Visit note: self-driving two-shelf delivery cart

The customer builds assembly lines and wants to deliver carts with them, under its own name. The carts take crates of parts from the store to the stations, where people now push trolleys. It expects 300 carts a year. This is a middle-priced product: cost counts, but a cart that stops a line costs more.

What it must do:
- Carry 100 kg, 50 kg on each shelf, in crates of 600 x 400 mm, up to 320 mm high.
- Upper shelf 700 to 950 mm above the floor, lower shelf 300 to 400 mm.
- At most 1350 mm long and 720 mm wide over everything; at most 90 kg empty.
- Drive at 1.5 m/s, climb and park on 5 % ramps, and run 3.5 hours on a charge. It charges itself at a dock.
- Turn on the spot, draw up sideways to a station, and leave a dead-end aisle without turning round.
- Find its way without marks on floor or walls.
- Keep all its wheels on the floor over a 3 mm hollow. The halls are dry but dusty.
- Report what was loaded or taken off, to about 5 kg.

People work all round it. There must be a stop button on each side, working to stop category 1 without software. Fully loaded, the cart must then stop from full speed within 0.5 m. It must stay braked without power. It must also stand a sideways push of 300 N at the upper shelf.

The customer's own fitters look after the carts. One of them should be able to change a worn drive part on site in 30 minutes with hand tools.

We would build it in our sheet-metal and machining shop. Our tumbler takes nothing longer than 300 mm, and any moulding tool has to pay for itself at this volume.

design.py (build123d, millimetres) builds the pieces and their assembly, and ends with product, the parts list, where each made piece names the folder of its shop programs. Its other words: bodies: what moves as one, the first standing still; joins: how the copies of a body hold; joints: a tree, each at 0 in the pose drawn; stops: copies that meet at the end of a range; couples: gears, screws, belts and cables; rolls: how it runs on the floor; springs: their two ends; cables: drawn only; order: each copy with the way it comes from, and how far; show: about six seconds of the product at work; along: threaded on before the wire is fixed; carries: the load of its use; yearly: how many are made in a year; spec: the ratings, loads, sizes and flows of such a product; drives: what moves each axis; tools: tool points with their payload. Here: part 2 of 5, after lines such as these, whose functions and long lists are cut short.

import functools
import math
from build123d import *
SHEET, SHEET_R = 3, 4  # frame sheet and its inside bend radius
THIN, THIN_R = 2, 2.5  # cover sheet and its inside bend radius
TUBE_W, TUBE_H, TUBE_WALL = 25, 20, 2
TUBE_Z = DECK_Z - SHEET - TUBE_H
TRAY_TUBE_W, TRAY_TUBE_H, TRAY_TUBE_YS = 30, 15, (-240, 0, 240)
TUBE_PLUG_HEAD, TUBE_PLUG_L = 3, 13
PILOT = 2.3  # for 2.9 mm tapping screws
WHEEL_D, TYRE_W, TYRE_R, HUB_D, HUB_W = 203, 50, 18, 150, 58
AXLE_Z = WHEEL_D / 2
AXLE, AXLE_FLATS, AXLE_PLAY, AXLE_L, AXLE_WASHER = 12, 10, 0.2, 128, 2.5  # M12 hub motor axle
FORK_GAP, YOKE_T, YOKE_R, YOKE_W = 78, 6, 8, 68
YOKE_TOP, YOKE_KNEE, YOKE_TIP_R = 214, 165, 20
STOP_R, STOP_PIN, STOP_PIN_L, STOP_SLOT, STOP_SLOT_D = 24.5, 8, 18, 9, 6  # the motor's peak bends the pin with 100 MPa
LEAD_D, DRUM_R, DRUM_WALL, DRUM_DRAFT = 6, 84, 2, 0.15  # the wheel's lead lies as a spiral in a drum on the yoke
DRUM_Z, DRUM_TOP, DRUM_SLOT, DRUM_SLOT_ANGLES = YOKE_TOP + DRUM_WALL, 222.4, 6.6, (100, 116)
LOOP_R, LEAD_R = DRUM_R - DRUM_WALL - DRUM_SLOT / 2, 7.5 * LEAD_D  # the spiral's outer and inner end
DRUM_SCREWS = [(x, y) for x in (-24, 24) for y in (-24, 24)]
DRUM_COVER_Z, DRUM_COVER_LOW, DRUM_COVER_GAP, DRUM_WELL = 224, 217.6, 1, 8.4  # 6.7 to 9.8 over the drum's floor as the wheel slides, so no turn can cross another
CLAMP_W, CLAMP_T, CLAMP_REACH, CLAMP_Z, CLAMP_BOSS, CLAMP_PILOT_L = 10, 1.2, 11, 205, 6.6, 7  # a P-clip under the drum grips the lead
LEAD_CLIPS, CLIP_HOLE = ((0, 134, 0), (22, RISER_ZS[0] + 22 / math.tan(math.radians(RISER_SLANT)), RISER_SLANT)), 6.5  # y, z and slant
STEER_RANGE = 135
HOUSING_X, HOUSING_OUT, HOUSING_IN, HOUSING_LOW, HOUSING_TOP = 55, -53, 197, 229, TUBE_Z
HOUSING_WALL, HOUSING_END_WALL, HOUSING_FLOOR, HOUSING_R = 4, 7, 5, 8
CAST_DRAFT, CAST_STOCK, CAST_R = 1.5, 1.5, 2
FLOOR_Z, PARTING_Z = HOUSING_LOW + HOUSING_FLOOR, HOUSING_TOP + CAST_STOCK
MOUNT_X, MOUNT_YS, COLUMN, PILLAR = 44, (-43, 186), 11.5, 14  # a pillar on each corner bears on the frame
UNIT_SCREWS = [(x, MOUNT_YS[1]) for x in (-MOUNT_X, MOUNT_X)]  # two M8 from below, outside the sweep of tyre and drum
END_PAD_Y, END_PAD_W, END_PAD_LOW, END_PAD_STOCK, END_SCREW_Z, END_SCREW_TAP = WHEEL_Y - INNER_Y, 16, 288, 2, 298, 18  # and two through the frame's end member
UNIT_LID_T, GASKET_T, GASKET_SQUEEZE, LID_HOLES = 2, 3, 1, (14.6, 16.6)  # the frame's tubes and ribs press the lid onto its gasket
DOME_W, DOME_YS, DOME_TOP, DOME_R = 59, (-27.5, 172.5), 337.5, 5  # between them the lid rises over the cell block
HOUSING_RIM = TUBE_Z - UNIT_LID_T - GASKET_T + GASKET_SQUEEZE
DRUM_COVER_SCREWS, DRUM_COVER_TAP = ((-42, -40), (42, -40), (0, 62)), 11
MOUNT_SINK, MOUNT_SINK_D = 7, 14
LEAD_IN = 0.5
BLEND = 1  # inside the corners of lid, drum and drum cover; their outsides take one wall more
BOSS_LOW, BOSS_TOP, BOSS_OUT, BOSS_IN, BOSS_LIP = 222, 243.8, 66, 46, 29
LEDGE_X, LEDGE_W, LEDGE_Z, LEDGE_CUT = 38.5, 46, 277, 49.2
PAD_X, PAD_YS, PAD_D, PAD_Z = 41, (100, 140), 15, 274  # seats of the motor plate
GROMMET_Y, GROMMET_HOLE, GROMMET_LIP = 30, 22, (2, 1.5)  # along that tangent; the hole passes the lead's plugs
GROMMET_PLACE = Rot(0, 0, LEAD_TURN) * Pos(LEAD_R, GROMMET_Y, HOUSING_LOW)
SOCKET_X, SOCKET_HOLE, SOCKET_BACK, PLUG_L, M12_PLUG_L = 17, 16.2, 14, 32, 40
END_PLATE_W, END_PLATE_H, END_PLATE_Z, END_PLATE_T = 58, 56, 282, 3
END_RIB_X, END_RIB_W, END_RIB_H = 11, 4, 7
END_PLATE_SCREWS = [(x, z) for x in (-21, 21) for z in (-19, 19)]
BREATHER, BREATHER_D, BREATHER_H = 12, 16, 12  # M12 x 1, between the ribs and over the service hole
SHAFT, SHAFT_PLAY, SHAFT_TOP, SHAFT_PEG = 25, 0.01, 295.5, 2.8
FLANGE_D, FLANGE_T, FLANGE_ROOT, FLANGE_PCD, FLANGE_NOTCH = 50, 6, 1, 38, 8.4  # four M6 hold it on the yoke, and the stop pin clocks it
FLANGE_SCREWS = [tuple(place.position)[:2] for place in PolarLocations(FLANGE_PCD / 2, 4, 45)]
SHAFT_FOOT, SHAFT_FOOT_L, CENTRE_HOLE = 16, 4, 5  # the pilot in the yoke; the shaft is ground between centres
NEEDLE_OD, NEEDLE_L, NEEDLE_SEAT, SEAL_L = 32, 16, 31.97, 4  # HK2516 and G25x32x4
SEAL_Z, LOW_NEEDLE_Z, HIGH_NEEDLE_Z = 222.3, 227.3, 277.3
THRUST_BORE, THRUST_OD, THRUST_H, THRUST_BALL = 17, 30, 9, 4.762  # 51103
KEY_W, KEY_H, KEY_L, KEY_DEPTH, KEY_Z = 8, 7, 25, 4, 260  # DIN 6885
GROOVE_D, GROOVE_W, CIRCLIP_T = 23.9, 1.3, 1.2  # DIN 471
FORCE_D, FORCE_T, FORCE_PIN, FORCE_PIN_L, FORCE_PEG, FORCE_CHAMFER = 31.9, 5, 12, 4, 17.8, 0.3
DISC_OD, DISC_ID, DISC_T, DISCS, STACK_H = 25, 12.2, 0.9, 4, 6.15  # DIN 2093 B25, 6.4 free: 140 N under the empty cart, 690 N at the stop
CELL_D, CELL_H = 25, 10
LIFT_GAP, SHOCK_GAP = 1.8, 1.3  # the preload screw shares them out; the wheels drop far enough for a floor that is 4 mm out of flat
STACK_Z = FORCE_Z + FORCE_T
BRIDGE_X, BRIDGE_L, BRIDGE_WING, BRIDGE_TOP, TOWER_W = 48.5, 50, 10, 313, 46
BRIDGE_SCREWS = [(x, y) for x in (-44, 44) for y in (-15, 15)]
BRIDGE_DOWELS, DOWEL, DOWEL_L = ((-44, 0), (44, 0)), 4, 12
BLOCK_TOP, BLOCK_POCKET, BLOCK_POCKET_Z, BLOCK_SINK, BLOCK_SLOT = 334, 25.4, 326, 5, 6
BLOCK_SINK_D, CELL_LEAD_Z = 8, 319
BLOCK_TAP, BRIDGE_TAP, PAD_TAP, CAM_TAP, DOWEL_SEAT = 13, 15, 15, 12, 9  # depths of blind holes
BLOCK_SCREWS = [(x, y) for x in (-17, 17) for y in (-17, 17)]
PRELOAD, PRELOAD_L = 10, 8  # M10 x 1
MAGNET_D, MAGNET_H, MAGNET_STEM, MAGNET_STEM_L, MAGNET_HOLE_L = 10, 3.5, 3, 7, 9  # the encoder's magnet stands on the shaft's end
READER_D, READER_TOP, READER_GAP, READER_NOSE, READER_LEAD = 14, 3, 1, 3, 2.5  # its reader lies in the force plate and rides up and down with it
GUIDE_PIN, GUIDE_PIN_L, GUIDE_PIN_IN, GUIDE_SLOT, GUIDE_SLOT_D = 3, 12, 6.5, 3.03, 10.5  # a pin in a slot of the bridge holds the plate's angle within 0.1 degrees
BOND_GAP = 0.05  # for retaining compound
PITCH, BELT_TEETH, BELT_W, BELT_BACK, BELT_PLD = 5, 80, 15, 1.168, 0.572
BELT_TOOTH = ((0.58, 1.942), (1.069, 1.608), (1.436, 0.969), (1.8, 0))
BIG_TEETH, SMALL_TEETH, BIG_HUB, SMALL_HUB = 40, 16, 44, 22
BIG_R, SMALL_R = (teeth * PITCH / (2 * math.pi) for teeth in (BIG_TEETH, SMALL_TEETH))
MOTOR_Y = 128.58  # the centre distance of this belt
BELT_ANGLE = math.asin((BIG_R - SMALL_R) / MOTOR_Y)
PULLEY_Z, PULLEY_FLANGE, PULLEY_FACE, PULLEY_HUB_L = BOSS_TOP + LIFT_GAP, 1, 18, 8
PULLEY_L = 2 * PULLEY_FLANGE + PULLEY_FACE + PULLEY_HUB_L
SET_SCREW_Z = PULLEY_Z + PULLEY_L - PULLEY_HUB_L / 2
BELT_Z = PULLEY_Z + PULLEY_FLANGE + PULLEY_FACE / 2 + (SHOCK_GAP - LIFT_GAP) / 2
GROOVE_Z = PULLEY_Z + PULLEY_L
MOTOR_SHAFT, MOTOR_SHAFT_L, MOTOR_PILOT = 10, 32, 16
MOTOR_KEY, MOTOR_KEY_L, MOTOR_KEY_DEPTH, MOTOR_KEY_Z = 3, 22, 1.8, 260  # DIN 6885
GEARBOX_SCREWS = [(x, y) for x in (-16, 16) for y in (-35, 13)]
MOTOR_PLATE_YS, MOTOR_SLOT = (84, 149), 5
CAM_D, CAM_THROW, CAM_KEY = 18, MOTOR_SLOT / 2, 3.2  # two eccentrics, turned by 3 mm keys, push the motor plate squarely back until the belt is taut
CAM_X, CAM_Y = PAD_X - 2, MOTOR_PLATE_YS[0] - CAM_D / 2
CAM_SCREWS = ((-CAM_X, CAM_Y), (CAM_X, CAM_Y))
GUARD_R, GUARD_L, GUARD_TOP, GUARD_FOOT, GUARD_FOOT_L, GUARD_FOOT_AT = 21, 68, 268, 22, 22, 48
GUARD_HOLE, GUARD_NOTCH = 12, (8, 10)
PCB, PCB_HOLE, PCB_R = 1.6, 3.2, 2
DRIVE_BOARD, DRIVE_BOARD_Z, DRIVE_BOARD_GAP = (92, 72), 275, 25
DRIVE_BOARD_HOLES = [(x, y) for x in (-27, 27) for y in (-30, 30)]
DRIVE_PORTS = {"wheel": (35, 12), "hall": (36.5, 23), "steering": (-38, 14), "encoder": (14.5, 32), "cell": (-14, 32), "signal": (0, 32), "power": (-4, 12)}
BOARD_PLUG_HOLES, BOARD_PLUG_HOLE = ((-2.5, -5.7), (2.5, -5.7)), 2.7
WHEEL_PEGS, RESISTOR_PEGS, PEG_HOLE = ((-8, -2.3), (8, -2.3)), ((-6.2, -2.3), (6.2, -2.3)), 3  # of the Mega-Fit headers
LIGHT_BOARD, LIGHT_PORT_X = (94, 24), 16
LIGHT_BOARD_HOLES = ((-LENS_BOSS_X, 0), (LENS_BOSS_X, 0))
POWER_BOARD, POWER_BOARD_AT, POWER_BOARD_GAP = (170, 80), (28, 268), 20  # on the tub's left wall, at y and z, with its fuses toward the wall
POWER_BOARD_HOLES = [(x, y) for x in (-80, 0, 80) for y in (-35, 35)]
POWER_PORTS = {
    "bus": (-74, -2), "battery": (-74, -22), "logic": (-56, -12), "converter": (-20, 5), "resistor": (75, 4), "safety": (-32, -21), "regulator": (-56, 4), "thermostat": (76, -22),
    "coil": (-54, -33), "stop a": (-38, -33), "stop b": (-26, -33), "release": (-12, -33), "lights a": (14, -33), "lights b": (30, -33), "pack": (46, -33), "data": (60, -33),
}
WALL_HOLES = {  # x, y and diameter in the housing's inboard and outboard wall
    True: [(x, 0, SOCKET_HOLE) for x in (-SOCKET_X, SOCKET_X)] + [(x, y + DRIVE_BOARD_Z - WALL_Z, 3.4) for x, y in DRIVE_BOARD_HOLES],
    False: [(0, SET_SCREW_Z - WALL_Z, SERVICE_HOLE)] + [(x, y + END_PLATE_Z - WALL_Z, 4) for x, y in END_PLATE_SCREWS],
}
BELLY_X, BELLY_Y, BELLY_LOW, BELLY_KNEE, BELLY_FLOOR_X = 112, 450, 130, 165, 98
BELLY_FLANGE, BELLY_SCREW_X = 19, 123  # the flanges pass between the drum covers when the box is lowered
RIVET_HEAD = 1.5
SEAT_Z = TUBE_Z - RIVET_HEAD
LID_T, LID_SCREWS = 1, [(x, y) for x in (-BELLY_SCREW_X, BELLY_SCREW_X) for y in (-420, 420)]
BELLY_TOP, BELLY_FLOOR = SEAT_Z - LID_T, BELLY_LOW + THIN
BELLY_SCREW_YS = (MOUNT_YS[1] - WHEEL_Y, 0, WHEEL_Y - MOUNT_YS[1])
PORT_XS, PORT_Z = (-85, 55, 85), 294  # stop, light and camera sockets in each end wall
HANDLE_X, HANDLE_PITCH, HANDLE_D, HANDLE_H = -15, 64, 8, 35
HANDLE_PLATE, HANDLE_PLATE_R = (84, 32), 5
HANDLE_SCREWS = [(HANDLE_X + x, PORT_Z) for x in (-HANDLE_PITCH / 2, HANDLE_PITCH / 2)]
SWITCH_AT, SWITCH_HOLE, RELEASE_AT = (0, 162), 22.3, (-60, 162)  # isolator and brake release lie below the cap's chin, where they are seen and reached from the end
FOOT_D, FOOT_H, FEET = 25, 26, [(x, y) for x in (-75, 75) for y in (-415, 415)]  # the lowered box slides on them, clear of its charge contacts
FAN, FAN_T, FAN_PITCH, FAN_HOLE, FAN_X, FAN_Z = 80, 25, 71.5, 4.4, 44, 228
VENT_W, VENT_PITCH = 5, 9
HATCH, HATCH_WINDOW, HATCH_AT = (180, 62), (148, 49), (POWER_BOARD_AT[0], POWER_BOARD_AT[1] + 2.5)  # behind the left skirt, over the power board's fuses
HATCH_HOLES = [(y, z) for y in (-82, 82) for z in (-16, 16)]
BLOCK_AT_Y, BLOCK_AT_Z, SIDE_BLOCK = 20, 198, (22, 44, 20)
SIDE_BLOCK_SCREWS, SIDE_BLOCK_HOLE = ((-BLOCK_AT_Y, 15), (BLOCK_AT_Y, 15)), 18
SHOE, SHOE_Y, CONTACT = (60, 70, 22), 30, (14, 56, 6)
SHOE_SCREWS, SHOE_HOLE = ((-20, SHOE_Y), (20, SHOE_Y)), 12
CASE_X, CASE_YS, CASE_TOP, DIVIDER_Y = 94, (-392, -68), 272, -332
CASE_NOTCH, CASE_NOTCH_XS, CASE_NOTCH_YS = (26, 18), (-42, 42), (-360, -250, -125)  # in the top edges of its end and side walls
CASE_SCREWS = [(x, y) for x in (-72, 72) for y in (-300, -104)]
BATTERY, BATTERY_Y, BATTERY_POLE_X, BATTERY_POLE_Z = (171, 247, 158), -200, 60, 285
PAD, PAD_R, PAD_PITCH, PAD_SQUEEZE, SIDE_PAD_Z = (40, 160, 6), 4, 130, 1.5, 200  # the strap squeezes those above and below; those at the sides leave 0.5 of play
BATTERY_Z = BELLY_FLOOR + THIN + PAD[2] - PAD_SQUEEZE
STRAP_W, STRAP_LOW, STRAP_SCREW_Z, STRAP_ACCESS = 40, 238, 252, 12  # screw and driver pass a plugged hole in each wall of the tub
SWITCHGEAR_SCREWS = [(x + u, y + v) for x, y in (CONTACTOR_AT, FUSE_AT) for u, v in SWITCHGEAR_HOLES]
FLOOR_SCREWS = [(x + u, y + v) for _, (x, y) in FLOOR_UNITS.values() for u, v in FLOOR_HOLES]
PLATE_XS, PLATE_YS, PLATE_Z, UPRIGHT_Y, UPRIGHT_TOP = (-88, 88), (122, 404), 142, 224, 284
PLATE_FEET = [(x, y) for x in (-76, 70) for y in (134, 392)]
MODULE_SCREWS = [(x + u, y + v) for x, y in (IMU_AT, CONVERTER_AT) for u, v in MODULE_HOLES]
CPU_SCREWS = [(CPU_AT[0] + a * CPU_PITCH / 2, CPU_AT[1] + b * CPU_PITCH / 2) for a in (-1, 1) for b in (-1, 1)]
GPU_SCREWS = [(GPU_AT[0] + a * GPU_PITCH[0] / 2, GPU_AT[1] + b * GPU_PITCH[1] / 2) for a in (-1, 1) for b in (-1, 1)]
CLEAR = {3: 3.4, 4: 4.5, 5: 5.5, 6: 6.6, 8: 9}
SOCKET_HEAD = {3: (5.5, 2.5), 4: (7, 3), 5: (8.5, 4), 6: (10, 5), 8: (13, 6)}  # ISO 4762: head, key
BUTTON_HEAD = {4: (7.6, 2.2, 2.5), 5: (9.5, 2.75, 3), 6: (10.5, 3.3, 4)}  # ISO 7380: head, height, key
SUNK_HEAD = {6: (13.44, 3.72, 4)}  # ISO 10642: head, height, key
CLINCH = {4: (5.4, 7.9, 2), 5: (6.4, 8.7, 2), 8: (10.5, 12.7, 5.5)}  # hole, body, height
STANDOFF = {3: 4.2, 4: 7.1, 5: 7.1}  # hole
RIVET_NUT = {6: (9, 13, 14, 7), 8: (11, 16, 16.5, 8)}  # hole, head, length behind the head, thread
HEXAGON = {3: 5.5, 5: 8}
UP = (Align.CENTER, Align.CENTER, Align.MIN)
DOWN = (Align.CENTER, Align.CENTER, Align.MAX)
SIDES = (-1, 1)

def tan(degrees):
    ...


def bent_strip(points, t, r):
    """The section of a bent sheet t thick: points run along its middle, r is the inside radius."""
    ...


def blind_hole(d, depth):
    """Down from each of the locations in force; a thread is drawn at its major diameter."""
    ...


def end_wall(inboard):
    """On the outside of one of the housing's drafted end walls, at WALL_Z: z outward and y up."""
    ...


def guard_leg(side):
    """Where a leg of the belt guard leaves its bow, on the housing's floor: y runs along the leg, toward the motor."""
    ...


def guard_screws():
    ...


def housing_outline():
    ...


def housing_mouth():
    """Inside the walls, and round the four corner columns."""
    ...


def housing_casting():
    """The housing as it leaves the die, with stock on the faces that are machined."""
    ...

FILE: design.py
def make_drive_housing():
    outside, room = housing_casting()
    with BuildPart() as housing:
        add(outside)
        add(room, mode=Mode.SUBTRACT)
        split(bisect_by=Plane.XY.offset(HOUSING_RIM), keep=Keep.BOTTOM)
        split(bisect_by=Plane.XY.offset(BOSS_LOW), keep=Keep.TOP)
        split(bisect_by=Plane.XZ.offset(-END_PAD_Y), keep=Keep.BOTTOM)
        for y, top in zip(MOUNT_YS, (HOUSING_TOP, SEAT_Z)):  # the outboard pillars bear on a tube, the inboard ones on the rivet nuts' heads
            with Locations(*[(side * MOUNT_X, y, HOUSING_RIM) for side in SIDES]):
                Cylinder(PILLAR / 2, top - HOUSING_RIM, align=UP)
        with Locations((0, 0, LEDGE_Z)):
            Box(2 * LEDGE_CUT, LEDGE_W + 4, 2 * CAST_STOCK, align=UP, mode=Mode.SUBTRACT)
        with Locations((0, (CAM_Y + PAD_YS[1]) / 2, PAD_Z)):
            Box(2 * LEDGE_CUT, PAD_YS[1] - CAM_Y + 2 * PAD_D, 2 * CAST_STOCK, align=UP, mode=Mode.SUBTRACT)
        with BuildSketch(Plane.XZ):
            seat, lip, seal, clear = NEEDLE_SEAT / 2, BOSS_LIP / 2, SEAL_Z + SEAL_L, PULLEY_Z + 5  # the bearing's seat is bored from above, with the bridge's dowel holes
            Polygon((0, BOSS_LOW), (seat + LEAD_IN, BOSS_LOW), (seat, BOSS_LOW + LEAD_IN), (seat, seal), (lip, seal), (lip, LOW_NEEDLE_Z), (seat, LOW_NEEDLE_Z),
                    (seat, BOSS_TOP - LEAD_IN), (seat + LEAD_IN, BOSS_TOP), (BOSS_OUT / 2, BOSS_TOP), (BOSS_OUT / 2, clear), (0, clear), align=None)
        revolve(axis=Axis.Z, mode=Mode.SUBTRACT)
        with BuildSketch(Plane.XY.offset(BOSS_LOW)):
            SlotArc(Edge.make_circle(STOP_R, start_angle=90 - STEER_RANGE, end_angle=90 + STEER_RANGE), STOP_SLOT)
        extrude(amount=STOP_SLOT_D, mode=Mode.SUBTRACT)
        with Locations(*[(x, y, HOUSING_LOW) for x, y in UNIT_SCREWS]):
            Cylinder(CLEAR[8] / 2, HOUSING_TOP - HOUSING_LOW, align=UP, mode=Mode.SUBTRACT)
            Cylinder(MOUNT_SINK_D / 2, MOUNT_SINK, align=UP, mode=Mode.SUBTRACT)
        with Locations(*[Location((side * MOUNT_X, END_PAD_Y, END_SCREW_Z), (90, 0, 0)) for side in SIDES]):
            blind_hole(8, END_SCREW_TAP)
        with Locations(*[Location((x, y, HOUSING_LOW), (180, 0, 0)) for x, y in DRUM_COVER_SCREWS]):
            blind_hole(4, DRUM_COVER_TAP)
        with Locations(*[(x, y, LEDGE_Z) for x, y in BRIDGE_SCREWS]):
            blind_hole(5, BRIDGE_TAP)
        with Locations(*[(x, y, LEDGE_Z) for x, y in BRIDGE_DOWELS]):
            blind_hole(DOWEL - 0.02, DOWEL_SEAT)
        with Locations(*[(side * PAD_X, y, PAD_Z) for side in SIDES for y in PAD_YS]):
            blind_hole(6, PAD_TAP)
        with Locations(*[(x, y, PAD_Z) for x, y in CAM_SCREWS]):
            blind_hole(5, CAM_TAP)
        with Locations(*guard_screws()):
            Cylinder(4 / 2, HOUSING_FLOOR, align=DOWN, mode=Mode.SUBTRACT)
        with Locations(GROMMET_PLACE):
            Cylinder(GROMMET_HOLE / 2, HOUSING_FLOOR, align=UP, mode=Mode.SUBTRACT)
        for inboard, holes in WALL_HOLES.items():
            with BuildSketch(end_wall(inboard)):
                for x, y, d in holes:
                    with Locations((x, y)):
                        Circle(d / 2)
            extrude(amount=-HOUSING_END_WALL - 1, mode=Mode.SUBTRACT)
    return housing.part


def lid_dome(inset):
    with BuildPart() as dome:
        with BuildSketch(Plane.XY.offset(TUBE_Z - UNIT_LID_T)):
            with Locations((0, sum(DOME_YS) / 2)):
                RectangleRounded(DOME_W - 2 * inset, DOME_YS[1] - DOME_YS[0] - 2 * inset, DOME_R - inset)
        extrude(amount=DOME_TOP - TUBE_Z + UNIT_LID_T - inset, taper=1)
        fillet(dome.faces().sort_by(Axis.Z)[-1].edges(), UNIT_LID_T + 1 - inset)
    return dome.part


def lid_outline(holes):
    """holes: the diameters round the outboard and the inboard pillars."""
    with BuildSketch() as outline:
        add(housing_outline())
        for y, d in zip(MOUNT_YS, holes):
            with Locations((-MOUNT_X, y), (MOUNT_X, y)):
                Circle(d / 2, mode=Mode.SUBTRACT)
    return outline.sketch


def make_housing_lid():
    """The housing's outboard pillars and the rivet nuts' heads locate it."""
    with BuildPart() as lid:
        with BuildSketch(Plane.XY.offset(TUBE_Z - UNIT_LID_T)):
            add(lid_outline(LID_HOLES))
        extrude(amount=UNIT_LID_T)
        add(lid_dome(0))
        fillet(lid.faces().filter_by_position(Axis.Z, TUBE_Z - 0.1, TUBE_Z + 0.1)[0].inner_wires().sort_by(SortBy.LENGTH)[-1].edges(), BLEND)
        add(lid_dome(UNIT_LID_T), mode=Mode.SUBTRACT)
        fillet(lid.faces().sort_by(Axis.Z)[0].inner_wires().sort_by(SortBy.LENGTH)[-1].edges(), BLEND + UNIT_LID_T)
    return lid.part


def make_lid_gasket():
    """Drawn before it is squeezed by a third."""
    with BuildPart() as gasket:
        with BuildSketch():
            add(lid_outline((PILLAR, PILLAR)))
            add(housing_mouth(), mode=Mode.SUBTRACT)
        extrude(amount=GASKET_T)
    return gasket.part


def make_end_plate():
    """Closes the service hole, bedded on flange sealant; its back is z = 0 and its ribs run along y."""
    with BuildPart() as plate:
        with BuildSketch(Plane.XZ):
            add(end_plate_section())
        extrude(amount=END_PLATE_H / 2, both=True)
        with Locations(*END_PLATE_SCREWS):
            Cylinder(CLEAR[4] / 2, END_PLATE_T, align=UP, mode=Mode.SUBTRACT)
        with Locations((0, SET_SCREW_Z - END_PLATE_Z)):
            Cylinder(BREATHER / 2, END_PLATE_T, align=UP, mode=Mode.SUBTRACT)
    return plate.part


def end_plate_section():
    with BuildSketch() as section:
        Rectangle(END_PLATE_W, END_PLATE_T, align=(Align.CENTER, Align.MIN))
        with Locations((-END_RIB_X, END_PLATE_T), (END_RIB_X, END_PLATE_T)):
            Rectangle(END_RIB_W, END_RIB_H, align=(Align.CENTER, Align.MIN))
        fillet(section.vertices(), 1)
    return section.sketch


def make_yoke():
    x, top, tip = (FORK_GAP + YOKE_T) / 2, YOKE_TOP - YOKE_T / 2, AXLE_Z - YOKE_TIP_R
    with BuildPart() as yoke:
        with BuildSketch(Plane.XZ):
            add(bent_strip([(-x, tip - 1), (-x, top), (x, top), (x, tip - 1)], YOKE_T, YOKE_R))
        extrude(amount=YOKE_W / 2, both=True)
        with BuildSketch(Plane.YZ):
            lean = math.asin((YOKE_W / 2 - YOKE_TIP_R) / (YOKE_KNEE - AXLE_Z))
            with BuildLine():
                touch = (YOKE_TIP_R * math.cos(lean), AXLE_Z - YOKE_TIP_R * math.sin(lean))
                Polyline(touch, (YOKE_W / 2, YOKE_KNEE), (YOKE_W / 2, YOKE_TOP), (-YOKE_W / 2, YOKE_TOP), (-YOKE_W / 2, YOKE_KNEE), (-touch[0], touch[1]))
                ThreePointArc((-touch[0], touch[1]), (0, tip), touch)
            make_face()
            with Locations((0, AXLE_Z)):  # the slot holds the axle by its flats
                with BuildSketch(mode=Mode.PRIVATE) as slot:
                    Circle((AXLE + AXLE_PLAY) / 2)
                    Rectangle(AXLE, 2 * YOKE_TIP_R, align=(Align.CENTER, Align.MAX))
                    Rectangle(AXLE_FLATS + AXLE_PLAY, 4 * YOKE_TIP_R, mode=Mode.INTERSECT)
                add(slot.sketch, mode=Mode.SUBTRACT)
        extrude(amount=FORK_GAP, both=True, mode=Mode.INTERSECT)
        with Locations((0, 0, YOKE_TOP)):
            Cylinder(SHAFT_FOOT / 2 + 0.15, YOKE_T, align=DOWN, mode=Mode.SUBTRACT)
            with Locations((0, STOP_R, 0)):
                Cylinder(STOP_PIN / 2 + 0.15, YOKE_T, align=DOWN, mode=Mode.SUBTRACT)
            with Locations(*DRUM_SCREWS):
                blind_hole(4, YOKE_T)
        with Locations(*[Location((x, y, YOKE_TOP - YOKE_T), (180, 0, 0)) for x, y in FLANGE_SCREWS]):
            CounterSinkHole(CLEAR[6] / 2, SUNK_HEAD[6][0] / 2, YOKE_T, 90)
        with BuildSketch(Plane.YZ):
            with Locations(*[(y, z) for y, z, _ in LEAD_CLIPS]):
                Circle(CLIP_HOLE / 2)
        extrude(amount=FORK_GAP, mode=Mode.SUBTRACT)
    return yoke.part


def make_lead_drum():
    """It turns with the yoke. The lead is laid sideways into the slot at its wall, and is clamped to the boss underneath."""
    bore = FLANGE_D / 2 + 0.2
    with BuildPart() as drum:
        with BuildSketch(Plane.XZ) as section:
            Polygon((bore, YOKE_TOP), (DRUM_R, YOKE_TOP), (DRUM_R - DRUM_DRAFT, DRUM_TOP), (DRUM_R - DRUM_WALL + DRUM_DRAFT, DRUM_TOP), (DRUM_R - DRUM_WALL, DRUM_Z), (bore, DRUM_Z), align=None)
            fillet(section.vertices().group_by(Axis.Y)[1].sort_by(Axis.X)[-1], BLEND)
            fillet(section.vertices().group_by(Axis.Y)[0].sort_by(Axis.X)[-1], BLEND + DRUM_WALL)
        revolve(axis=Axis.Z)
        with BuildSketch(Plane.XY.offset(YOKE_TOP)):
            with Locations((0, STOP_R)):
                Circle(STOP_SLOT / 2)
            with Locations(*DRUM_SCREWS):
                Circle(CLEAR[4] / 2)
            SlotArc(Edge.make_circle(LOOP_R - DRUM_DRAFT, start_angle=DRUM_SLOT_ANGLES[0], end_angle=DRUM_SLOT_ANGLES[1]), DRUM_SLOT)
        extrude(amount=DRUM_WALL + BLEND, mode=Mode.SUBTRACT)
        with BuildSketch(Plane.XY.offset(DRUM_Z + BLEND)):
            with PolarLocations(DRUM_R, 1, DRUM_SLOT_ANGLES[0] + 1):
                Rectangle(2 * (DRUM_R - LOOP_R), DRUM_SLOT)
        extrude(amount=DRUM_TOP - DRUM_Z, both=True, taper=-1, mode=Mode.SUBTRACT)
        with Locations((0, LOOP_R - CLAMP_REACH, CLAMP_Z + 2 * CLAMP_T)):
            Cone(CLAMP_BOSS / 2, CLAMP_BOSS / 2 + DRUM_DRAFT, YOKE_TOP - CLAMP_Z - 2 * CLAMP_T, align=UP)
            Cylinder(PILOT / 2, CLAMP_PILOT_L, align=UP, mode=Mode.SUBTRACT)
    return drum.part


def make_drum_cover():
    """It hangs under the housing and roofs the whole spiral; the lead winds onto its hub, and its skirt overlaps the drum's wall."""
    top, bore, hub, skirt = DRUM_COVER_Z + DRUM_WALL, BOSS_OUT / 2 + DRUM_COVER_GAP, LEAD_R - LEAD_D / 2, DRUM_R + DRUM_COVER_GAP
    with BuildPart() as cover:
        with BuildSketch(Plane.XZ) as section:
            Polygon((bore, top), (bore, DRUM_COVER_Z), (hub - DRUM_WALL, DRUM_COVER_Z), (hub - DRUM_WALL + DRUM_DRAFT, DRUM_COVER_LOW), (hub - DRUM_DRAFT, DRUM_COVER_LOW), (hub, DRUM_COVER_Z),
                    (skirt, DRUM_COVER_Z), (skirt + DRUM_DRAFT, DRUM_COVER_LOW), (skirt + DRUM_WALL - DRUM_DRAFT, DRUM_COVER_LOW), (skirt + DRUM_WALL, top), align=None)
            fillet(section.vertices().group_by(Axis.Y)[1].sort_by(Axis.X)[1:], BLEND)
            fillet(section.vertices().group_by(Axis.Y)[-1].sort_by(Axis.X)[-1], BLEND + DRUM_WALL)
        revolve(axis=Axis.Z)
        with Locations(*[(x, y, HOUSING_LOW) for x, y in DRUM_COVER_SCREWS]):
            Cone(DRUM_WELL / 2 + DRUM_WALL, DRUM_WELL / 2 + DRUM_WALL - DRUM_DRAFT, HOUSING_LOW - top, align=DOWN)
            Cylinder(CLEAR[4] / 2, DRUM_WALL, align=DOWN, mode=Mode.SUBTRACT)
            with Locations((0, 0, -DRUM_WALL)):
                Cone(DRUM_WELL / 2 + DRUM_DRAFT, DRUM_WELL / 2, HOUSING_LOW - top, align=DOWN, mode=Mode.SUBTRACT)
        with Locations(GROMMET_PLACE * Pos(0, -2, top - HOUSING_LOW)):
            Cylinder(GROMMET_HOLE / 2, DRUM_WALL, align=DOWN, mode=Mode.SUBTRACT)
    return cover.part


def shaft_profile():
    """Radius and height, from the pilot in the yoke to the peg in the thrust bearing."""
    r, foot, flange, peg, stem, c = (SHAFT - SHAFT_PLAY) / 2, SHAFT_FOOT / 2, FLANGE_D / 2, THRUST_BORE / 2, (MAGNET_STEM + BOND_GAP) / 2, LEAD_IN
    low, root, top, centre = YOKE_TOP - SHAFT_FOOT_L, YOKE_TOP + FLANGE_T, SHAFT_TOP + SHAFT_PEG, CENTRE_HOLE / 2
    return [(0, low + centre / tan(30)), (centre, low), (foot - c, low), (foot, low + c), (foot, YOKE_TOP), (flange, YOKE_TOP), (flange, root - c), (flange - c, root), (r + FLANGE_ROOT, root), (r, root + FLANGE_ROOT),
            (r, GROOVE_Z), (GROOVE_D / 2, GROOVE_Z), (GROOVE_D / 2, GROOVE_Z + GROOVE_W), (r, GROOVE_Z + GROOVE_W),
            (r, SHAFT_TOP - c), (r - c, SHAFT_TOP), (peg, SHAFT_TOP), (peg, top - c), (peg - c, top), (centre, top),
            (stem, top - (centre - stem) / tan(30)), (stem, top - MAGNET_HOLE_L), (0, top - MAGNET_HOLE_L - stem / tan(59))]


def make_steering_shaft():
    """It is hardened and ground by itself; its flange stays soft."""
    with BuildPart() as shaft:
        with BuildSketch(Plane.XZ):
            Polygon(*shaft_profile(), align=None)
        revolve(axis=Axis.Z)
        with BuildSketch(Plane.XZ.offset(SHAFT / 2 - KEY_DEPTH)):
            with Locations((0, KEY_Z)):
                SlotOverall(KEY_L, KEY_W, rotation=90)
        extrude(amount=KEY_DEPTH, mode=Mode.SUBTRACT)
        with BuildSketch(Plane.XY.offset(YOKE_TOP)):
            with Locations(*FLANGE_SCREWS):
                Circle(6 / 2)
            SlotCenterPoint((0, STOP_R + STOP_PIN), (0, STOP_R), FLANGE_NOTCH)
        extrude(amount=FLANGE_T, mode=Mode.SUBTRACT)
    return shaft.part


def bridge_section(stock=0):
    """As extruded, it has stock on its foot and top."""
    with BuildSketch() as section:
        with Locations((0, -stock)):
            Rectangle(2 * BRIDGE_X, BRIDGE_WING + stock, align=(Align.CENTER, Align.MIN))
            Rectangle(TOWER_W, BRIDGE_TOP - LEDGE_Z + 2 * stock, align=(Align.CENTER, Align.MIN))
        fillet(section.vertices().group_by(Axis.Y)[1], 1)
    return section.sketch


def make_bearing_bridge():
    """Carries the upper needle bearing and guides the force plate; its underside is z = 0."""
    high = BRIDGE_TOP - LEDGE_Z
    with BuildPart() as bridge:
        with BuildSketch(Plane.XZ):
            add(bridge_section())
        extrude(amount=BRIDGE_L / 2, both=True)
        Cylinder(NEEDLE_SEAT / 2, high, align=UP, mode=Mode.SUBTRACT)
        chamfer(bridge.edges().filter_by(GeomType.CIRCLE).sort_by(SortBy.RADIUS)[-2:], LEAD_IN)
        for spots, d in ((BRIDGE_SCREWS, CLEAR[5]), (BRIDGE_DOWELS, DOWEL + 0.02)):
            with Locations(*spots):
                Cylinder(d / 2, BRIDGE_WING, align=UP, mode=Mode.SUBTRACT)
        with Locations(*[(x, y, high) for x, y in BLOCK_SCREWS]):
            blind_hole(4, BLOCK_TAP)
        with Locations((0, 0, high)):  # the force plate's pin runs in one side, and the encoder's lead leaves by the other
            Box(TOWER_W, GUIDE_SLOT, GUIDE_SLOT_D, align=DOWN, mode=Mode.SUBTRACT)
    return bridge.part


def make_cell_block():
    """Its seat is z = 0. The spigot centres it in the bridge, and the force plate lands on the spigot under shock."""
    high, spigot = BLOCK_TOP - BRIDGE_TOP, BRIDGE_TOP - STACK_Z - SHOCK_GAP
    with BuildPart() as block:
        Box(TOWER_W, TOWER_W, high, align=UP)
        Cylinder(FORCE_D / 2, spigot, align=DOWN)
        with Locations((0, 0, -spigot)):
            Cylinder(BLOCK_POCKET / 2, BLOCK_POCKET_Z - BRIDGE_TOP + spigot, align=UP, mode=Mode.SUBTRACT)
            Box(BLOCK_SLOT, TOWER_W, CELL_LEAD_Z + 3 - BRIDGE_TOP + spigot, align=(Align.CENTER, Align.MIN, Align.MIN), mode=Mode.SUBTRACT)
        Cylinder(PRELOAD / 2, high, align=UP, mode=Mode.SUBTRACT)
        with Locations(*[(x, y, high) for x, y in BLOCK_SCREWS]):
            Cylinder(CLEAR[4] / 2, high, align=DOWN, mode=Mode.SUBTRACT)
            Cylinder(BLOCK_SINK_D / 2, BLOCK_SINK, align=DOWN, mode=Mode.SUBTRACT)
    return block.part


def force_plate_profile():
    r, pin, peg, top, c = FORCE_D / 2, FORCE_PIN / 2, FORCE_PEG / 2, FORCE_T + FORCE_PIN_L, FORCE_CHAMFER
    return [(0, -SHAFT_PEG), (peg - c, -SHAFT_PEG), (peg, c - SHAFT_PEG), (peg, 0), (r - c, 0), (r, c), (r, FORCE_T - c), (r - c, FORCE_T), (pin, FORCE_T), (pin, top - c), (pin - c, top), (0, top)]


def make_force_plate():
    with BuildPart() as plate:
        with BuildSketch(Plane.XZ):
            Polygon(*force_plate_profile(), align=None)
        revolve(axis=Axis.Z)
        with BuildSketch(Plane.XY.offset(READER_TOP)):
            Circle(READER_D / 2 + BOND_GAP)
            Rectangle(FORCE_D, READER_NOSE + 2 * BOND_GAP, align=(Align.MIN, Align.CENTER))
        extrude(amount=-READER_TOP - SHAFT_PEG, mode=Mode.SUBTRACT)
        with Locations(Location((-FORCE_D / 2, 0, FORCE_T / 2), (0, -90, 0))):
            blind_hole(GUIDE_PIN + BOND_GAP, GUIDE_PIN_IN + 1)
    return plate.part


def make_motor_plate():
    """Its slots set the belt's tension."""
    with BuildPart() as plate:
        with BuildSketch():
            with Locations((0, sum(MOTOR_PLATE_YS) / 2)):
                RectangleRounded(2 * BRIDGE_X, MOTOR_PLATE_YS[1] - MOTOR_PLATE_YS[0], 4)
            with Locations(*[(side * PAD_X, y) for side in SIDES for y in PAD_YS]):
                SlotCenterToCenter(MOTOR_SLOT, CLEAR[6], rotation=90, mode=Mode.SUBTRACT)
            with Locations((0, MOTOR_Y)):
                Circle(MOTOR_PILOT / 2 + 0.15, mode=Mode.SUBTRACT)
                with Locations(*GEARBOX_SCREWS):
                    Circle(CLEAR[4] / 2, mode=Mode.SUBTRACT)
        extrude(amount=SHEET)
    return plate.part


def make_tension_cam():
    """It turns about its screw at the origin, and is drawn at half its throw."""
    with BuildPart() as cam:
        with BuildSketch():
            with Locations((CAM_THROW, 0)):
                Circle(CAM_D / 2)
            Circle(CLEAR[5] / 2, mode=Mode.SUBTRACT)
            with Locations((CAM_THROW + CAM_D / 2 - 1.4 * CAM_KEY, 0)):
                RegularPolygon(CAM_KEY / 2, 6, major_radius=False, rotation=30, mode=Mode.SUBTRACT)
        extrude(amount=SHEET)
    return cam.part


def make_belt_guard():
    """A U round the motor pulley that keeps the leads off the belt; a foot on each leg is screwed to the floor."""
    rise = THIN + THIN_R
    with BuildPart() as guard:
        with BuildSketch(Plane.XY.offset(FLOOR_Z + rise + 2)):
            with BuildLine():
                left, right = ((guard_leg(side) * Pos(side * THIN / 2, 0, 0)).position for side in SIDES)
                tips = [(guard_leg(side) * Pos(side * THIN / 2, -GUARD_L, 0)).position for side in SIDES]
                Line((tips[0].X, tips[0].Y), (left.X, left.Y))
                ThreePointArc((left.X, left.Y), (0, MOTOR_Y + GUARD_R + THIN / 2), (right.X, right.Y))
                Line((right.X, right.Y), (tips[1].X, tips[1].Y))
            trace(line_width=THIN)
        extrude(amount=GUARD_TOP - FLOOR_Z - rise - 2, dir=(0, 0, 1))
        for side in SIDES:
            with BuildSketch(Plane(guard_leg(side) * Location((0, -GUARD_FOOT_AT, 0), (90, 0, 0)))):
                add(bent_strip([(side * THIN / 2, rise + 3), (side * THIN / 2, THIN / 2), (-side * GUARD_FOOT, THIN / 2)], THIN, THIN_R))
            extrude(amount=GUARD_FOOT_L / 2, both=True)
        with Locations(*guard_screws()):
            Cylinder(CLEAR[4] / 2, THIN, align=UP, mode=Mode.SUBTRACT)
        with Locations(guard_leg(1) * Location((0, -GUARD_HOLE - 2, BELT_Z - FLOOR_Z), (0, 90, 0))):
            Cylinder(GUARD_HOLE / 2, 2 * THIN, mode=Mode.SUBTRACT)
        with Locations(guard_leg(-1) * Pos(0, -GUARD_L, BELT_Z - FLOOR_Z)):
            Box(4 * THIN, 2 * GUARD_NOTCH[0], GUARD_NOTCH[1], mode=Mode.SUBTRACT)
    return guard.part


def bare_board(size, holes, *headers):
    """Each of the headers is a place, the large holes about it, and their diameter."""
    with BuildPart() as board:
        with BuildSketch():
            RectangleRounded(*size, PCB_R)
            with Locations(*holes):
                Circle(PCB_HOLE / 2, mode=Mode.SUBTRACT)
            for place, spots, d in headers:
                with Locations(place):
                    with Locations(*spots):
                        Circle(d / 2, mode=Mode.SUBTRACT)
        extrude(amount=PCB)
    return board.part


def make_drive_board():
    return bare_board(DRIVE_BOARD, DRIVE_BOARD_HOLES, (DRIVE_PORTS["wheel"], WHEEL_PEGS, PEG_HOLE), (DRIVE_PORTS["power"], BOARD_PLUG_HOLES, BOARD_PLUG_HOLE))


def make_light_board():
    return bare_board(LIGHT_BOARD, LIGHT_BOARD_HOLES)


def make_power_board():
    return bare_board(POWER_BOARD, POWER_BOARD_HOLES, (POWER_PORTS["resistor"], RESISTOR_PEGS, PEG_HOLE))


# ---------------------------------------------------------------- belly box


def tub_line(inset):
    """The tub's section from the top of one wall to the other, inset from its outside."""
    lean = math.degrees(math.atan2(BELLY_X - BELLY_FLOOR_X, BELLY_KNEE - BELLY_LOW))
    half = [(BELLY_X - inset, BELLY_TOP - THIN / 2), (BELLY_X - inset, BELLY_KNEE + inset * tan(lean / 2)), (BELLY_FLOOR_X - inset * tan(45 - lean / 2), BELLY_LOW + inset)]
    return [(-x, z) for x, z in half] + half[::-1]

def make_belly_tub():
    rim = (BELLY_X + BELLY_FLANGE, BELLY_TOP - THIN / 2)
    with BuildPart() as tub:
        with BuildSketch(Plane.XZ):
            add(bent_strip([(-rim[0], rim[1]), *tub_line(THIN / 2), rim], THIN, THIN_R))
        extrude(amount=BELLY_Y, both=True)
        with BuildSketch(Plane.XY.offset(BELLY_TOP)):
            with Locations(*[(side * BELLY_SCREW_X, y) for side in SIDES for y in BELLY_SCREW_YS]):
                Circle(CLEAR[6] / 2 + 0.2)
            with Locations(*LID_SCREWS):
                Circle(CLINCH[4][0] / 2)
        extrude(amount=-THIN, mode=Mode.SUBTRACT)
        with BuildSketch(Plane.XY.offset(BELLY_LOW)):
            for spots, d in ((CASE_SCREWS + FEET, CLEAR[5]), (PLATE_FEET, STANDOFF[4]), (list(SHOE_SCREWS) + FLOOR_SCREWS, CLEAR[4]), ([(0, SHOE_Y)], SHOE_HOLE), (SWITCHGEAR_SCREWS, SHOE_HOLE)):
                with Locations(*spots):
                    Circle(d / 2)
        extrude(amount=THIN, mode=Mode.SUBTRACT)
        with BuildSketch(Plane.YZ):
            with Locations((0, BLOCK_AT_Z)):
                with GridLocations(2 * BLOCK_AT_Y, 0, 2, 1):
                    Circle(SIDE_BLOCK_HOLE / 2)
                with Locations(*SIDE_BLOCK_SCREWS):
                    Circle(CLEAR[4] / 2)
            with Locations((BATTERY_Y, STRAP_SCREW_Z)):
                Circle(STRAP_ACCESS / 2)
        extrude(amount=BELLY_X, both=True, mode=Mode.SUBTRACT)
        with BuildSketch(Plane.YZ.offset(-BELLY_X)):
            with Locations(*[(POWER_BOARD_AT[0] + y, POWER_BOARD_AT[1] + z) for y, z in POWER_BOARD_HOLES]):
                Circle(STANDOFF[3] / 2)
            with Locations(HATCH_AT):
                RectangleRounded(*HATCH_WINDOW, THIN_R)
                with Locations(*HATCH_HOLES):
                    Circle(CLINCH[4][0] / 2)
        extrude(amount=THIN, mode=Mode.SUBTRACT)
    return tub.part


def make_fuse_hatch():
    with BuildPart() as hatch:
        with BuildSketch():
            RectangleRounded(*HATCH, 2 * THIN_R)
            with Locations(*HATCH_HOLES):
                Circle(CLEAR[4] / 2, mode=Mode.SUBTRACT)
        extrude(amount=THIN)
    return hatch.part


def make_handle_plate():
    """It spreads the handle's pull over the end wall."""
    with BuildPart() as plate:
        with BuildSketch():
            RectangleRounded(*HANDLE_PLATE, HANDLE_PLATE_R)
            with GridLocations(HANDLE_PITCH, 0, 2, 1):
                Circle(CLEAR[4] / 2, mode=Mode.SUBTRACT)
        extrude(amount=THIN)
    return plate.part


def make_belly_lid():
    """It lies on the tub's flanges, and the screws that hang the box clamp it between its own."""
    with BuildPart() as lid:
        with BuildSketch():
            RectangleRounded(2 * (BELLY_X + BELLY_FLANGE), 2 * BELLY_Y, THIN_R)
            with Locations(*[(side * BELLY_SCREW_X, y) for side in SIDES for y in BELLY_SCREW_YS]):
                Circle(CLEAR[6] / 2 + 0.2, mode=Mode.SUBTRACT)
            with Locations(*LID_SCREWS):
                Circle(CLEAR[4] / 2, mode=Mode.SUBTRACT)
        extrude(amount=LID_T)
    return lid.part


def make_belly_end():
    """Flat in x and y, with y as the height."""
    with BuildPart() as end:
        with BuildSketch() as plate:
            Polygon(*tub_line(THIN), align=None)
            fillet(plate.vertices(), THIN_R + 0.5)
            with Locations(*[(x, PORT_Z) for x in PORT_XS], RELEASE_AT):
                Circle(SOCKET_HOLE / 2, mode=Mode.SUBTRACT)
            with Locations(*HANDLE_SCREWS):
                Circle(CLEAR[4] / 2, mode=Mode.SUBTRACT)
            with Locations(SWITCH_AT):
                Circle(SWITCH_HOLE / 2, mode=Mode.SUBTRACT)
            with Locations((-FAN_X, FAN_Z), (FAN_X, FAN_Z)):
                with GridLocations(FAN_PITCH, FAN_PITCH, 2, 2):
                    Circle(CLEAR[4] / 2, mode=Mode.SUBTRACT)
                for row in range(-3, 4):
                    with Locations((0, row * VENT_PITCH)):
                        SlotOverall(2 * math.sqrt((FAN / 2 - 3) ** 2 - (row * VENT_PITCH) ** 2), VENT_W, mode=Mode.SUBTRACT)
        extrude(amount=THIN)
    return end.part


def make_battery_case():
    """Three walls folded up from the floor; the battery stands between two welded dividers, which take its weight in a crash."""
    rise, x, low, near = THIN + THIN_R, CASE_X - THIN / 2, BELLY_FLOOR + THIN / 2, CASE_YS[0] + THIN / 2
    with BuildPart() as case:
        with BuildSketch(Plane.XZ.offset(-CASE_YS[1])):
            add(bent_strip([(-x, CASE_TOP), (-x, low), (x, low), (x, CASE_TOP)], THIN, THIN_R))
        extrude(amount=CASE_YS[1] - CASE_YS[0] - rise - 1)
        with BuildSketch(Plane.YZ):
            add(bent_strip([(near, CASE_TOP), (near, low), (CASE_YS[1], low)], THIN, THIN_R))
        extrude(amount=CASE_X - rise - 1, both=True)
        with BuildSketch(Plane.XY.offset(BELLY_FLOOR)):
            for spots, d in ((CASE_SCREWS, CLINCH[5][0]), (SWITCHGEAR_SCREWS, CLEAR[4])):
                with Locations(*spots):
                    Circle(d / 2)
        extrude(amount=THIN, mode=Mode.SUBTRACT)
        with Locations(Location((0, BATTERY_Y, STRAP_SCREW_Z), (0, 90, 0))):
            Cylinder(CLINCH[5][0] / 2, 2 * CASE_X, mode=Mode.SUBTRACT)
        for plane, places, reach in ((Plane.YZ, CASE_NOTCH_YS, CASE_X), (Plane.XZ.offset(-near), CASE_NOTCH_XS, THIN)):
            with BuildSketch(plane):
                with Locations(*[(place, CASE_TOP) for place in places]):
                    RectangleRounded(CASE_NOTCH[0], 2 * CASE_NOTCH[1], THIN_R)
            extrude(amount=reach, both=True, mode=Mode.SUBTRACT)
    return case.part


def make_case_divider():
    with BuildPart() as divider:
        with BuildSketch():
            RectangleRounded(2 * (CASE_X - THIN), CASE_TOP - BELLY_FLOOR - THIN, THIN_R + 0.5, align=(Align.CENTER, Align.MIN))
        extrude(amount=THIN)
    return divider.part


def make_battery_strap():
    x, top = CASE_X + THIN / 2, BATTERY_Z + BATTERY[2] + PAD[2] - PAD_SQUEEZE + THIN / 2
    with BuildPart() as strap:
        with BuildSketch(Plane.XZ):
            add(bent_strip([(-x, STRAP_LOW), (-x, top), (x, top), (x, STRAP_LOW)], THIN, THIN_R))
        extrude(amount=STRAP_W / 2, both=True)
        with Locations(Location((0, 0, STRAP_SCREW_Z), (0, 90, 0))):
            Cylinder(CLEAR[5] / 2, 3 * CASE_X, mode=Mode.SUBTRACT)
    return strap.part


def make_battery_pad():
    with BuildPart() as pad:
        with BuildSketch():
            RectangleRounded(PAD[1], PAD[0], PAD_R)
        extrude(amount=PAD[2])
    return pad.part


def make_electronics_plate():
    rise, x, z = THIN + THIN_R, PLATE_XS[1] - THIN / 2, PLATE_Z + THIN / 2
    with BuildPart() as plate:
        with BuildSketch(Plane.XZ.offset(-PLATE_YS[1])):
            add(bent_strip([(PLATE_XS[0], z), (x, z), (x, UPRIGHT_TOP)], THIN, THIN_R))
        extrude(amount=PLATE_YS[1] - UPRIGHT_Y)
        with Locations((PLATE_XS[0], PLATE_YS[0], PLATE_Z)):
            Box(PLATE_XS[1] - PLATE_XS[0] - rise - 2, UPRIGHT_Y - PLATE_YS[0], THIN, align=Align.MIN)
        fillet(plate.edges().filter_by(Axis.X).group_by(Axis.Z)[-1], 6)
        with BuildSketch(Plane.XY.offset(PLATE_Z)):
            for spots, d in ((PLATE_FEET + MODULE_SCREWS, CLEAR[4]), (CPU_SCREWS, STANDOFF[3])):
                with Locations(*spots):
                    Circle(d / 2)
        extrude(amount=THIN, mode=Mode.SUBTRACT)
        with BuildSketch(Plane.YZ.offset(PLATE_XS[1])):
            with Locations(*GPU_SCREWS):
                Circle(STANDOFF[3] / 2)
        extrude(amount=-THIN, mode=Mode.SUBTRACT)
    return plate.part


# ---------------------------------------------------------------- bought parts


def turned(profile, axis=Axis.Z, plane=Plane.XZ):
    with BuildPart() as part:
        with BuildSketch(plane):
            Polygon(*profile, align=None)
        revolve(axis=axis)
    return part.part


def hexagon(across, low, high, bore):
    with BuildPart() as part:
        with BuildSketch(Plane.XY.offset(low)):
            RegularPolygon(across / 2, 6, major_radius=False)
            Circle(bore / 2, mode=Mode.SUBTRACT)
        extrude(amount=high - low)
    return part.part


def with_socket(blank, key, top, depth):
    with BuildPart() as screw:
        add(blank)
        with BuildSketch(Plane.XY.offset(top)):
            RegularPolygon(key / 2, 6, major_radius=False)
        extrude(amount=-depth, mode=Mode.SUBTRACT)
    return screw.part


def shank(d, length):
    return [(0, -length), (0.38 * d, -length), (d / 2, 0.12 * d - length), (d / 2, 0)]


@functools.cache
def socket_screw(d, length):
    head, key = SOCKET_HEAD[d]
    return with_socket(turned(shank(d, length) + [(head / 2, 0), (head / 2, 0.9 * d), (head / 2 - 0.1 * d, d), (0, d)]), key, d, 0.55 * d)


@functools.cache
def button_screw(d, length):
    head, high, key = BUTTON_HEAD[d]
    with BuildPart() as blank:
        with BuildSketch(Plane.XZ):
            with BuildLine():
                Polyline((0.7 * key, high), (0, high), *shank(d, length), (head / 2, 0), (head / 2, 0.15 * high))
                RadiusArc((head / 2, 0.15 * high), (0.7 * key, high), -0.6 * head)
            make_face()
        revolve(axis=Axis.Z)
    return with_socket(blank.part, key, high, 0.55 * high)


def sunk_screw(d, length):
    head, high, key = SUNK_HEAD[d]
    return with_socket(turned(shank(d, length)[:-1] + [(d / 2, -high), (head / 2, 0), (0, 0)]), key, 0, 0.7 * high)


def set_screw(d, length):
    return with_socket(turned(shank(d, length) + [(0, 0)]), d / 2, 0, 0.45 * length)


def tapping_screw(length):
    with BuildPart() as screw:
        add(turned([(0, -length), (0.3, -length), (1.45, 2.3 - length), (1.45, 0), (2.75, 0), (2.75, 1.4), (1.8, 2.4), (0, 2.4)]))
        with Locations((0, 0, 2.4)):
            Box(2.8, 0.7, 1.3, align=DOWN, mode=Mode.SUBTRACT)
            Box(0.7, 2.8, 1.3, align=DOWN, mode=Mode.SUBTRACT)
    return screw.part


def dowel(d, length):
    return turned([(0, 0), (0.4 * d, 0), (d / 2, 0.1 * d), (d / 2, length - 0.1 * d), (0.4 * d, length), (0, length)])


def ring(bore, outside, low, high):
    return turned([(bore / 2, low), (outside / 2, low), (outside / 2, high), (bore / 2, high)])


def clinch_nut(d):
    hole, body, high = CLINCH[d]
    return turned([(d / 2, -0.9), (hole / 2, -0.9), (hole / 2, 0), (body / 2, 0), (body / 2, high), (d / 2, high)])


def clinch_standoff(d, length):
    return ring(d, STANDOFF[d], 0, length)


def clinch_stud(d, length):
    return turned([(0, 0), (d / 2, 0), (d / 2, length - 0.6), (0.38 * d, length), (0, length)])


def weld_stud(d, length):
    return turned([(0, 0), (0.65 * d, 0), (0.65 * d, 1), (d / 2, 1), (d / 2, length - 0.5), (d / 2 - 0.5, length), (0, length)])


def rivet_nut(d):
    hole, head, length, thread = RIVET_NUT[d]
    return turned([(d / 2, -length), (hole / 2 - 0.4, -length), (hole / 2, 0.4 - length), (hole / 2, 0), (head / 2, 0), (head / 2, RIVET_HEAD), (d / 2 + 0.5, RIVET_HEAD), (d / 2 + 0.5, thread - length), (d / 2, thread - length)])


def spacer(d, length):
    return hexagon(HEXAGON[d], 0, length, d)


def make_tube_plug():
    """The tube's end is z = 0; four ribs grip inside it."""
    sleeve = TUBE_WALL + 1.2
    ribs = [(TUBE_WALL, -3 * k, 0.9, Mode.ADD) for k in range(1, 5)]
    with BuildPart() as plug:
        for inset, z, high, mode in [(0, 0, TUBE_PLUG_HEAD, Mode.ADD), (sleeve, -TUBE_PLUG_L, TUBE_PLUG_L, Mode.ADD), *ribs, (sleeve + 1.6, -TUBE_PLUG_L, TUBE_PLUG_L, Mode.SUBTRACT)]:
            with BuildSketch(Plane.XY.offset(z)):
                RectangleRounded(TRAY_TUBE_W - 2 * inset, TRAY_TUBE_H - 2 * inset, max(TUBE_WALL + 1 - inset, 0.5))
            extrude(amount=high, mode=mode)
        fillet(plug.faces().sort_by(Axis.Z)[-1].edges(), 1.2)
    return plug.part


def make_axle_nut():
    with BuildPart() as nut:
        add(hexagon(18, 0, 10.8, AXLE))
        add(turned([(0, 0), (9, 0), (11, 1.15), (11, 9.65), (9, 10.8), (0, 10.8)]), mode=Mode.INTERSECT)
        add(turned([(AXLE / 2, 10.8), (8.45, 10.8), (8.45, 13.2), (7.2, 14.4), (AXLE / 2, 14.4)]))  # the nylon insert's collar
    return nut.part


def make_fan_nut():
    with BuildPart() as nut:
        add(hexagon(7, 0, 3.2, 4))
        add(turned([(2, 3.2), (3.3, 3.2), (3.3, 4.4), (2.8, 5), (2, 5)]))  # the nylon insert's collar
    return nut.part


def make_axle_washer():
    """Its tab lies in the yoke's slot."""
    with BuildPart() as washer:
        with BuildSketch():
            Circle(AXLE / 2 + 0.15)
            Rectangle(AXLE_FLATS + AXLE_PLAY, 2 * AXLE, mode=Mode.INTERSECT)
        hole = extrude(amount=AXLE_WASHER, mode=Mode.PRIVATE)
        Cylinder(13, AXLE_WASHER, align=UP)
        add(hole, mode=Mode.SUBTRACT)
        with Locations((0, -9.5, 0)):
            Box(AXLE_FLATS - 0.4, 3, 3, align=DOWN)
    return washer.part


def about_axle(half):
    """Turned about x from one half of its section, given as x and radius."""
    return turned([(-x, r) for x, r in half] + half[::-1], Axis.X, Plane.XY)


def make_hub_stator():
    leg = (FORK_GAP - AXLE_PLAY) / 2  # it slips into the yoke, whose legs the nuts draw in
    with BuildPart() as stator:
        add(about_axle([(AXLE_L / 2, 0), (AXLE_L / 2, 5), (AXLE_L / 2 - 1, AXLE / 2), (leg, AXLE / 2), (leg, 10), (31, 10), (31, 7.5), (18, 7.5), (18, 10), (3, 10), (3, 42), (15, 42), (15, 62)]))
        with BuildSketch(Plane.YZ):  # the slots between its 27 teeth
            with PolarLocations(56, 27):
                Rectangle(14, 3)
        extrude(amount=15, both=True, mode=Mode.SUBTRACT)
        with GridLocations(2 * leg + AXLE_L / 2, AXLE_FLATS + 4, 2, 2):
            Box(AXLE_L / 2, 4, AXLE, mode=Mode.SUBTRACT)
    return stator.part


def make_hub_rotor():
    half, rim = HUB_W / 2, HUB_D / 2
    with BuildPart() as rotor:
        add(about_axle([(half, 8.5), (half, 24), (half - 4, 32), (half - 4, rim - 14), (half - 2, rim - 12), (half - 2, rim - 2), (half - 4, rim)]))
        add(about_axle([(27, 0), (27, 16), (18, 16), (18, 20), (22, 24), (22, 66), (15, 66), (15, 62.6)]), mode=Mode.SUBTRACT)
        for side in SIDES:  # the heads of the covers' screws
            with BuildSketch(Plane.YZ.offset(side * (half - 2))):
                with PolarLocations(rim - 7, 6):
                    Circle(3.5)
            extrude(amount=side * 1.5)
    return rotor.part


def make_hub_brake():
    """Coil, springs and armature, fast to the stator beside its web; drawn released."""
    return turned([(3, 10), (17, 10), (17, 26), (19.7, 26), (19.7, 40), (3, 40)], Axis.X, Plane.XY)


def make_brake_lining():
    """On the inside of the shell's cover."""
    return turned([(20, 26), (22, 26), (22, 40), (20, 40)], Axis.X, Plane.XY)


def make_hub_bearing():
    return ring(15.02, 32, 0, 9)


def make_tyre():
    with BuildPart() as tyre:
        with BuildSketch(Plane.XY) as section:
            with Locations((0, HUB_D / 2)):
                Rectangle(TYRE_W, (WHEEL_D - HUB_D) / 2, align=(Align.CENTER, Align.MIN))
            fillet(section.vertices().group_by(Axis.Y)[-1], TYRE_R)
        revolve(axis=Axis.X)
    return tyre.part


def make_needle_bearing():
    with BuildPart() as bearing:
        lip, cup = SHAFT / 2 + 0.5, NEEDLE_OD / 2
        add(turned([(lip, 0), (cup - 0.6, 0), (cup, 0.6), (cup, NEEDLE_L - 0.6), (cup - 0.6, NEEDLE_L), (lip, NEEDLE_L), (lip, NEEDLE_L - 1), (cup - 1.6, NEEDLE_L - 1), (cup - 1.6, 1), (lip, 1)]))
        with Locations((0, 0, NEEDLE_L / 2)):
            with PolarLocations(SHAFT / 2 + 1.26, 24):
                Cylinder(1.25, NEEDLE_L - 3)
    return bearing.part


def make_shaft_seal():
    return turned([(SHAFT / 2 + 1.5, 0), (NEEDLE_OD / 2, 0), (NEEDLE_OD / 2, SEAL_L), (SHAFT / 2 + 1, SEAL_L), (SHAFT / 2, 1), (SHAFT / 2, 0.4), (SHAFT / 2 + 1.5, 2)])


def thrust_washer(bore, outside):
    with BuildPart() as washer:
        add(ring(bore, outside, 0, (THRUST_H - 0.55 * THRUST_BALL) / 2))
        with Locations((0, 0, THRUST_H / 2 + 0.02 * THRUST_BALL - 0.02)):
            Torus((THRUST_BORE + THRUST_OD) / 4, 0.52 * THRUST_BALL, mode=Mode.SUBTRACT)
    return washer.part


def make_thrust_balls():
    path = (THRUST_BORE + THRUST_OD) / 4
    with BuildPart() as balls:
        add(ring(2 * path - 1.16 * THRUST_BALL, 2 * path + 1.16 * THRUST_BALL, -0.8, 0.8))
        with PolarLocations(path, 13):
            Sphere(THRUST_BALL / 2)
    return balls.part


def make_disc_springs():
    """Four discs in series, at their height under the empty cart."""
    r, bore, pitch = DISC_OD / 2, DISC_ID / 2, STACK_H / DISCS
    inside = [(r - 0.3, 0)] + [p for k in range(1, DISCS, 2) for p in ((bore, k * pitch - DISC_T), (bore, k * pitch + DISC_T), (r - 0.3, (k + 1) * pitch))]
    outside = [p for k in range(1, DISCS, 2) for p in ((r, (k - 1) * pitch + DISC_T), (bore + 0.5, k * pitch), (r, (k + 1) * pitch - DISC_T))]
    return turned([(r, 0), *outside, (r, STACK_H), *inside[::-1]])


def make_load_cell():
    return turned([(0, 0), (CELL_D / 2, 0), (CELL_D / 2, CELL_H - 2.5), (CELL_D / 2 - 0.5, CELL_H - 2), (4, CELL_H - 2), (4, CELL_H - 0.3), (3, CELL_H), (0, CELL_H)])


def parallel_key(w, h, length):
    with BuildPart() as key:
        with BuildSketch():
            SlotOverall(length, w, rotation=90)
        extrude(amount=h)
    return key.part


def make_circlip():
    inner = GROOVE_D / 2
    with BuildPart() as clip:
        with BuildSketch():
            with Locations((0, 0.6)):
                Circle(inner + 2.4)
            with Locations((0, -0.6 * inner)):
                Rectangle(12.2, inner, align=(Align.CENTER, Align.MAX))
            Circle(inner + 4.4, mode=Mode.INTERSECT)
            Circle(inner, mode=Mode.SUBTRACT)
            Rectangle(4.2, 2 * inner, align=(Align.CENTER, Align.MAX), mode=Mode.SUBTRACT)
            with Locations((-4.1, -inner - 1.8), (4.1, -inner - 1.8)):
                Circle(1, mode=Mode.SUBTRACT)
        extrude(amount=CIRCLIP_T)
    return clip.part


def keyed_bore(d=SHAFT, w=KEY_W, proud=KEY_H - KEY_DEPTH):
    with BuildSketch() as bore:
        Circle(d / 2 + 0.015)
        Rectangle(w + 0.04, d / 2 + proud + 0.3, align=(Align.CENTER, Align.MAX))
    return bore.sketch


def pulley(teeth, first_groove, flange, hub, bore, screw):
    """HTD 5M with its hub on top, and two flanges if their diameter is given; the set screw points to -y."""
    r = teeth * PITCH / (2 * math.pi) - BELT_PLD
    with BuildSketch() as groove:
        Polygon((0.3, 1.63), (-2.16, 1.53), (-2.16, -1.53), (0.3, -1.63), align=None)
        fillet(groove.vertices().sort_by(Axis.X)[:2], 1.48)
    with BuildPart() as wheel:
        with BuildSketch():
            Circle(r)
            with PolarLocations(r, teeth, first_groove):
                add(groove.sketch, mode=Mode.SUBTRACT)
        extrude(amount=PULLEY_L - PULLEY_HUB_L)
        if flange:
            with Locations((0, 0, 0), (0, 0, PULLEY_FLANGE + PULLEY_FACE)):
                Cylinder(flange / 2, PULLEY_FLANGE, align=UP)
        with Locations((0, 0, PULLEY_L)):
            Cylinder(hub / 2, PULLEY_HUB_L, align=DOWN)
        with BuildSketch():
            add(bore)
        extrude(amount=PULLEY_L, mode=Mode.SUBTRACT)
        with Locations(Location((0, 0, SET_SCREW_Z - PULLEY_Z), (90, 0, 0))):
            Cylinder(screw / 2, hub, align=UP, mode=Mode.SUBTRACT)
    return wheel.part


def make_shaft_pulley():
    return pulley(BIG_TEETH, 180 - math.degrees(BELT_ANGLE - PITCH / 2 / BIG_R), 69, BIG_HUB, keyed_bore(), 5)


def make_motor_pulley():
    """It has no flanges, so that it drops into the belt's loop."""
    first = (PITCH / 2 - MOTOR_Y * math.cos(BELT_ANGLE)) % PITCH
    return pulley(SMALL_TEETH, 180 - math.degrees(BELT_ANGLE + first / SMALL_R), None, SMALL_HUB, keyed_bore(MOTOR_SHAFT, MOTOR_KEY, MOTOR_KEY - MOTOR_KEY_DEPTH), 4)


def belt_point(s, h):
    """s along the belt, clockwise from where it leaves the shaft pulley, and h outside its pitch line; the motor lies along x."""
    a, run = BELT_ANGLE, MOTOR_Y * math.cos(BELT_ANGLE)
    if s < run:
        return (BIG_R + h) * math.sin(a) + s * math.cos(a), (BIG_R + h) * math.cos(a) - s * math.sin(a)
    s -= run
    if s < SMALL_R * (math.pi - 2 * a):
        t = math.pi / 2 - a - s / SMALL_R
        return MOTOR_Y + (SMALL_R + h) * math.cos(t), (SMALL_R + h) * math.sin(t)
    s -= SMALL_R * (math.pi - 2 * a)
    if s < run:
        return MOTOR_Y + (SMALL_R + h) * math.sin(a) - s * math.cos(a), -(SMALL_R + h) * math.cos(a) - s * math.sin(a)
    t = a - math.pi / 2 - (s - run) / BIG_R
    return (BIG_R + h) * math.cos(t), (BIG_R + h) * math.sin(t)


def make_belt():
    half = [(u, -BELT_PLD - depth) for u, depth in BELT_TOOTH]
    tooth = [(-u, h) for u, h in half[::-1]] + half
    big, small = belt_point(0, BELT_BACK), belt_point(MOTOR_Y * math.cos(BELT_ANGLE), BELT_BACK)
    with BuildPart() as belt:
        with BuildSketch():
            with BuildLine():
                Line(big, small)
                ThreePointArc(small, (MOTOR_Y + SMALL_R + BELT_BACK, 0), (small[0], -small[1]))
                Line((small[0], -small[1]), (big[0], -big[1]))
                ThreePointArc((big[0], -big[1]), (-BIG_R - BELT_BACK, 0), big)
            make_face()
            Polygon(*[belt_point((k + 0.5) * PITCH + u, h) for k in range(BELT_TEETH) for u, h in tooth][::-1], align=None, mode=Mode.SUBTRACT)
        extrude(amount=BELT_W / 2, both=True)
    return belt.part
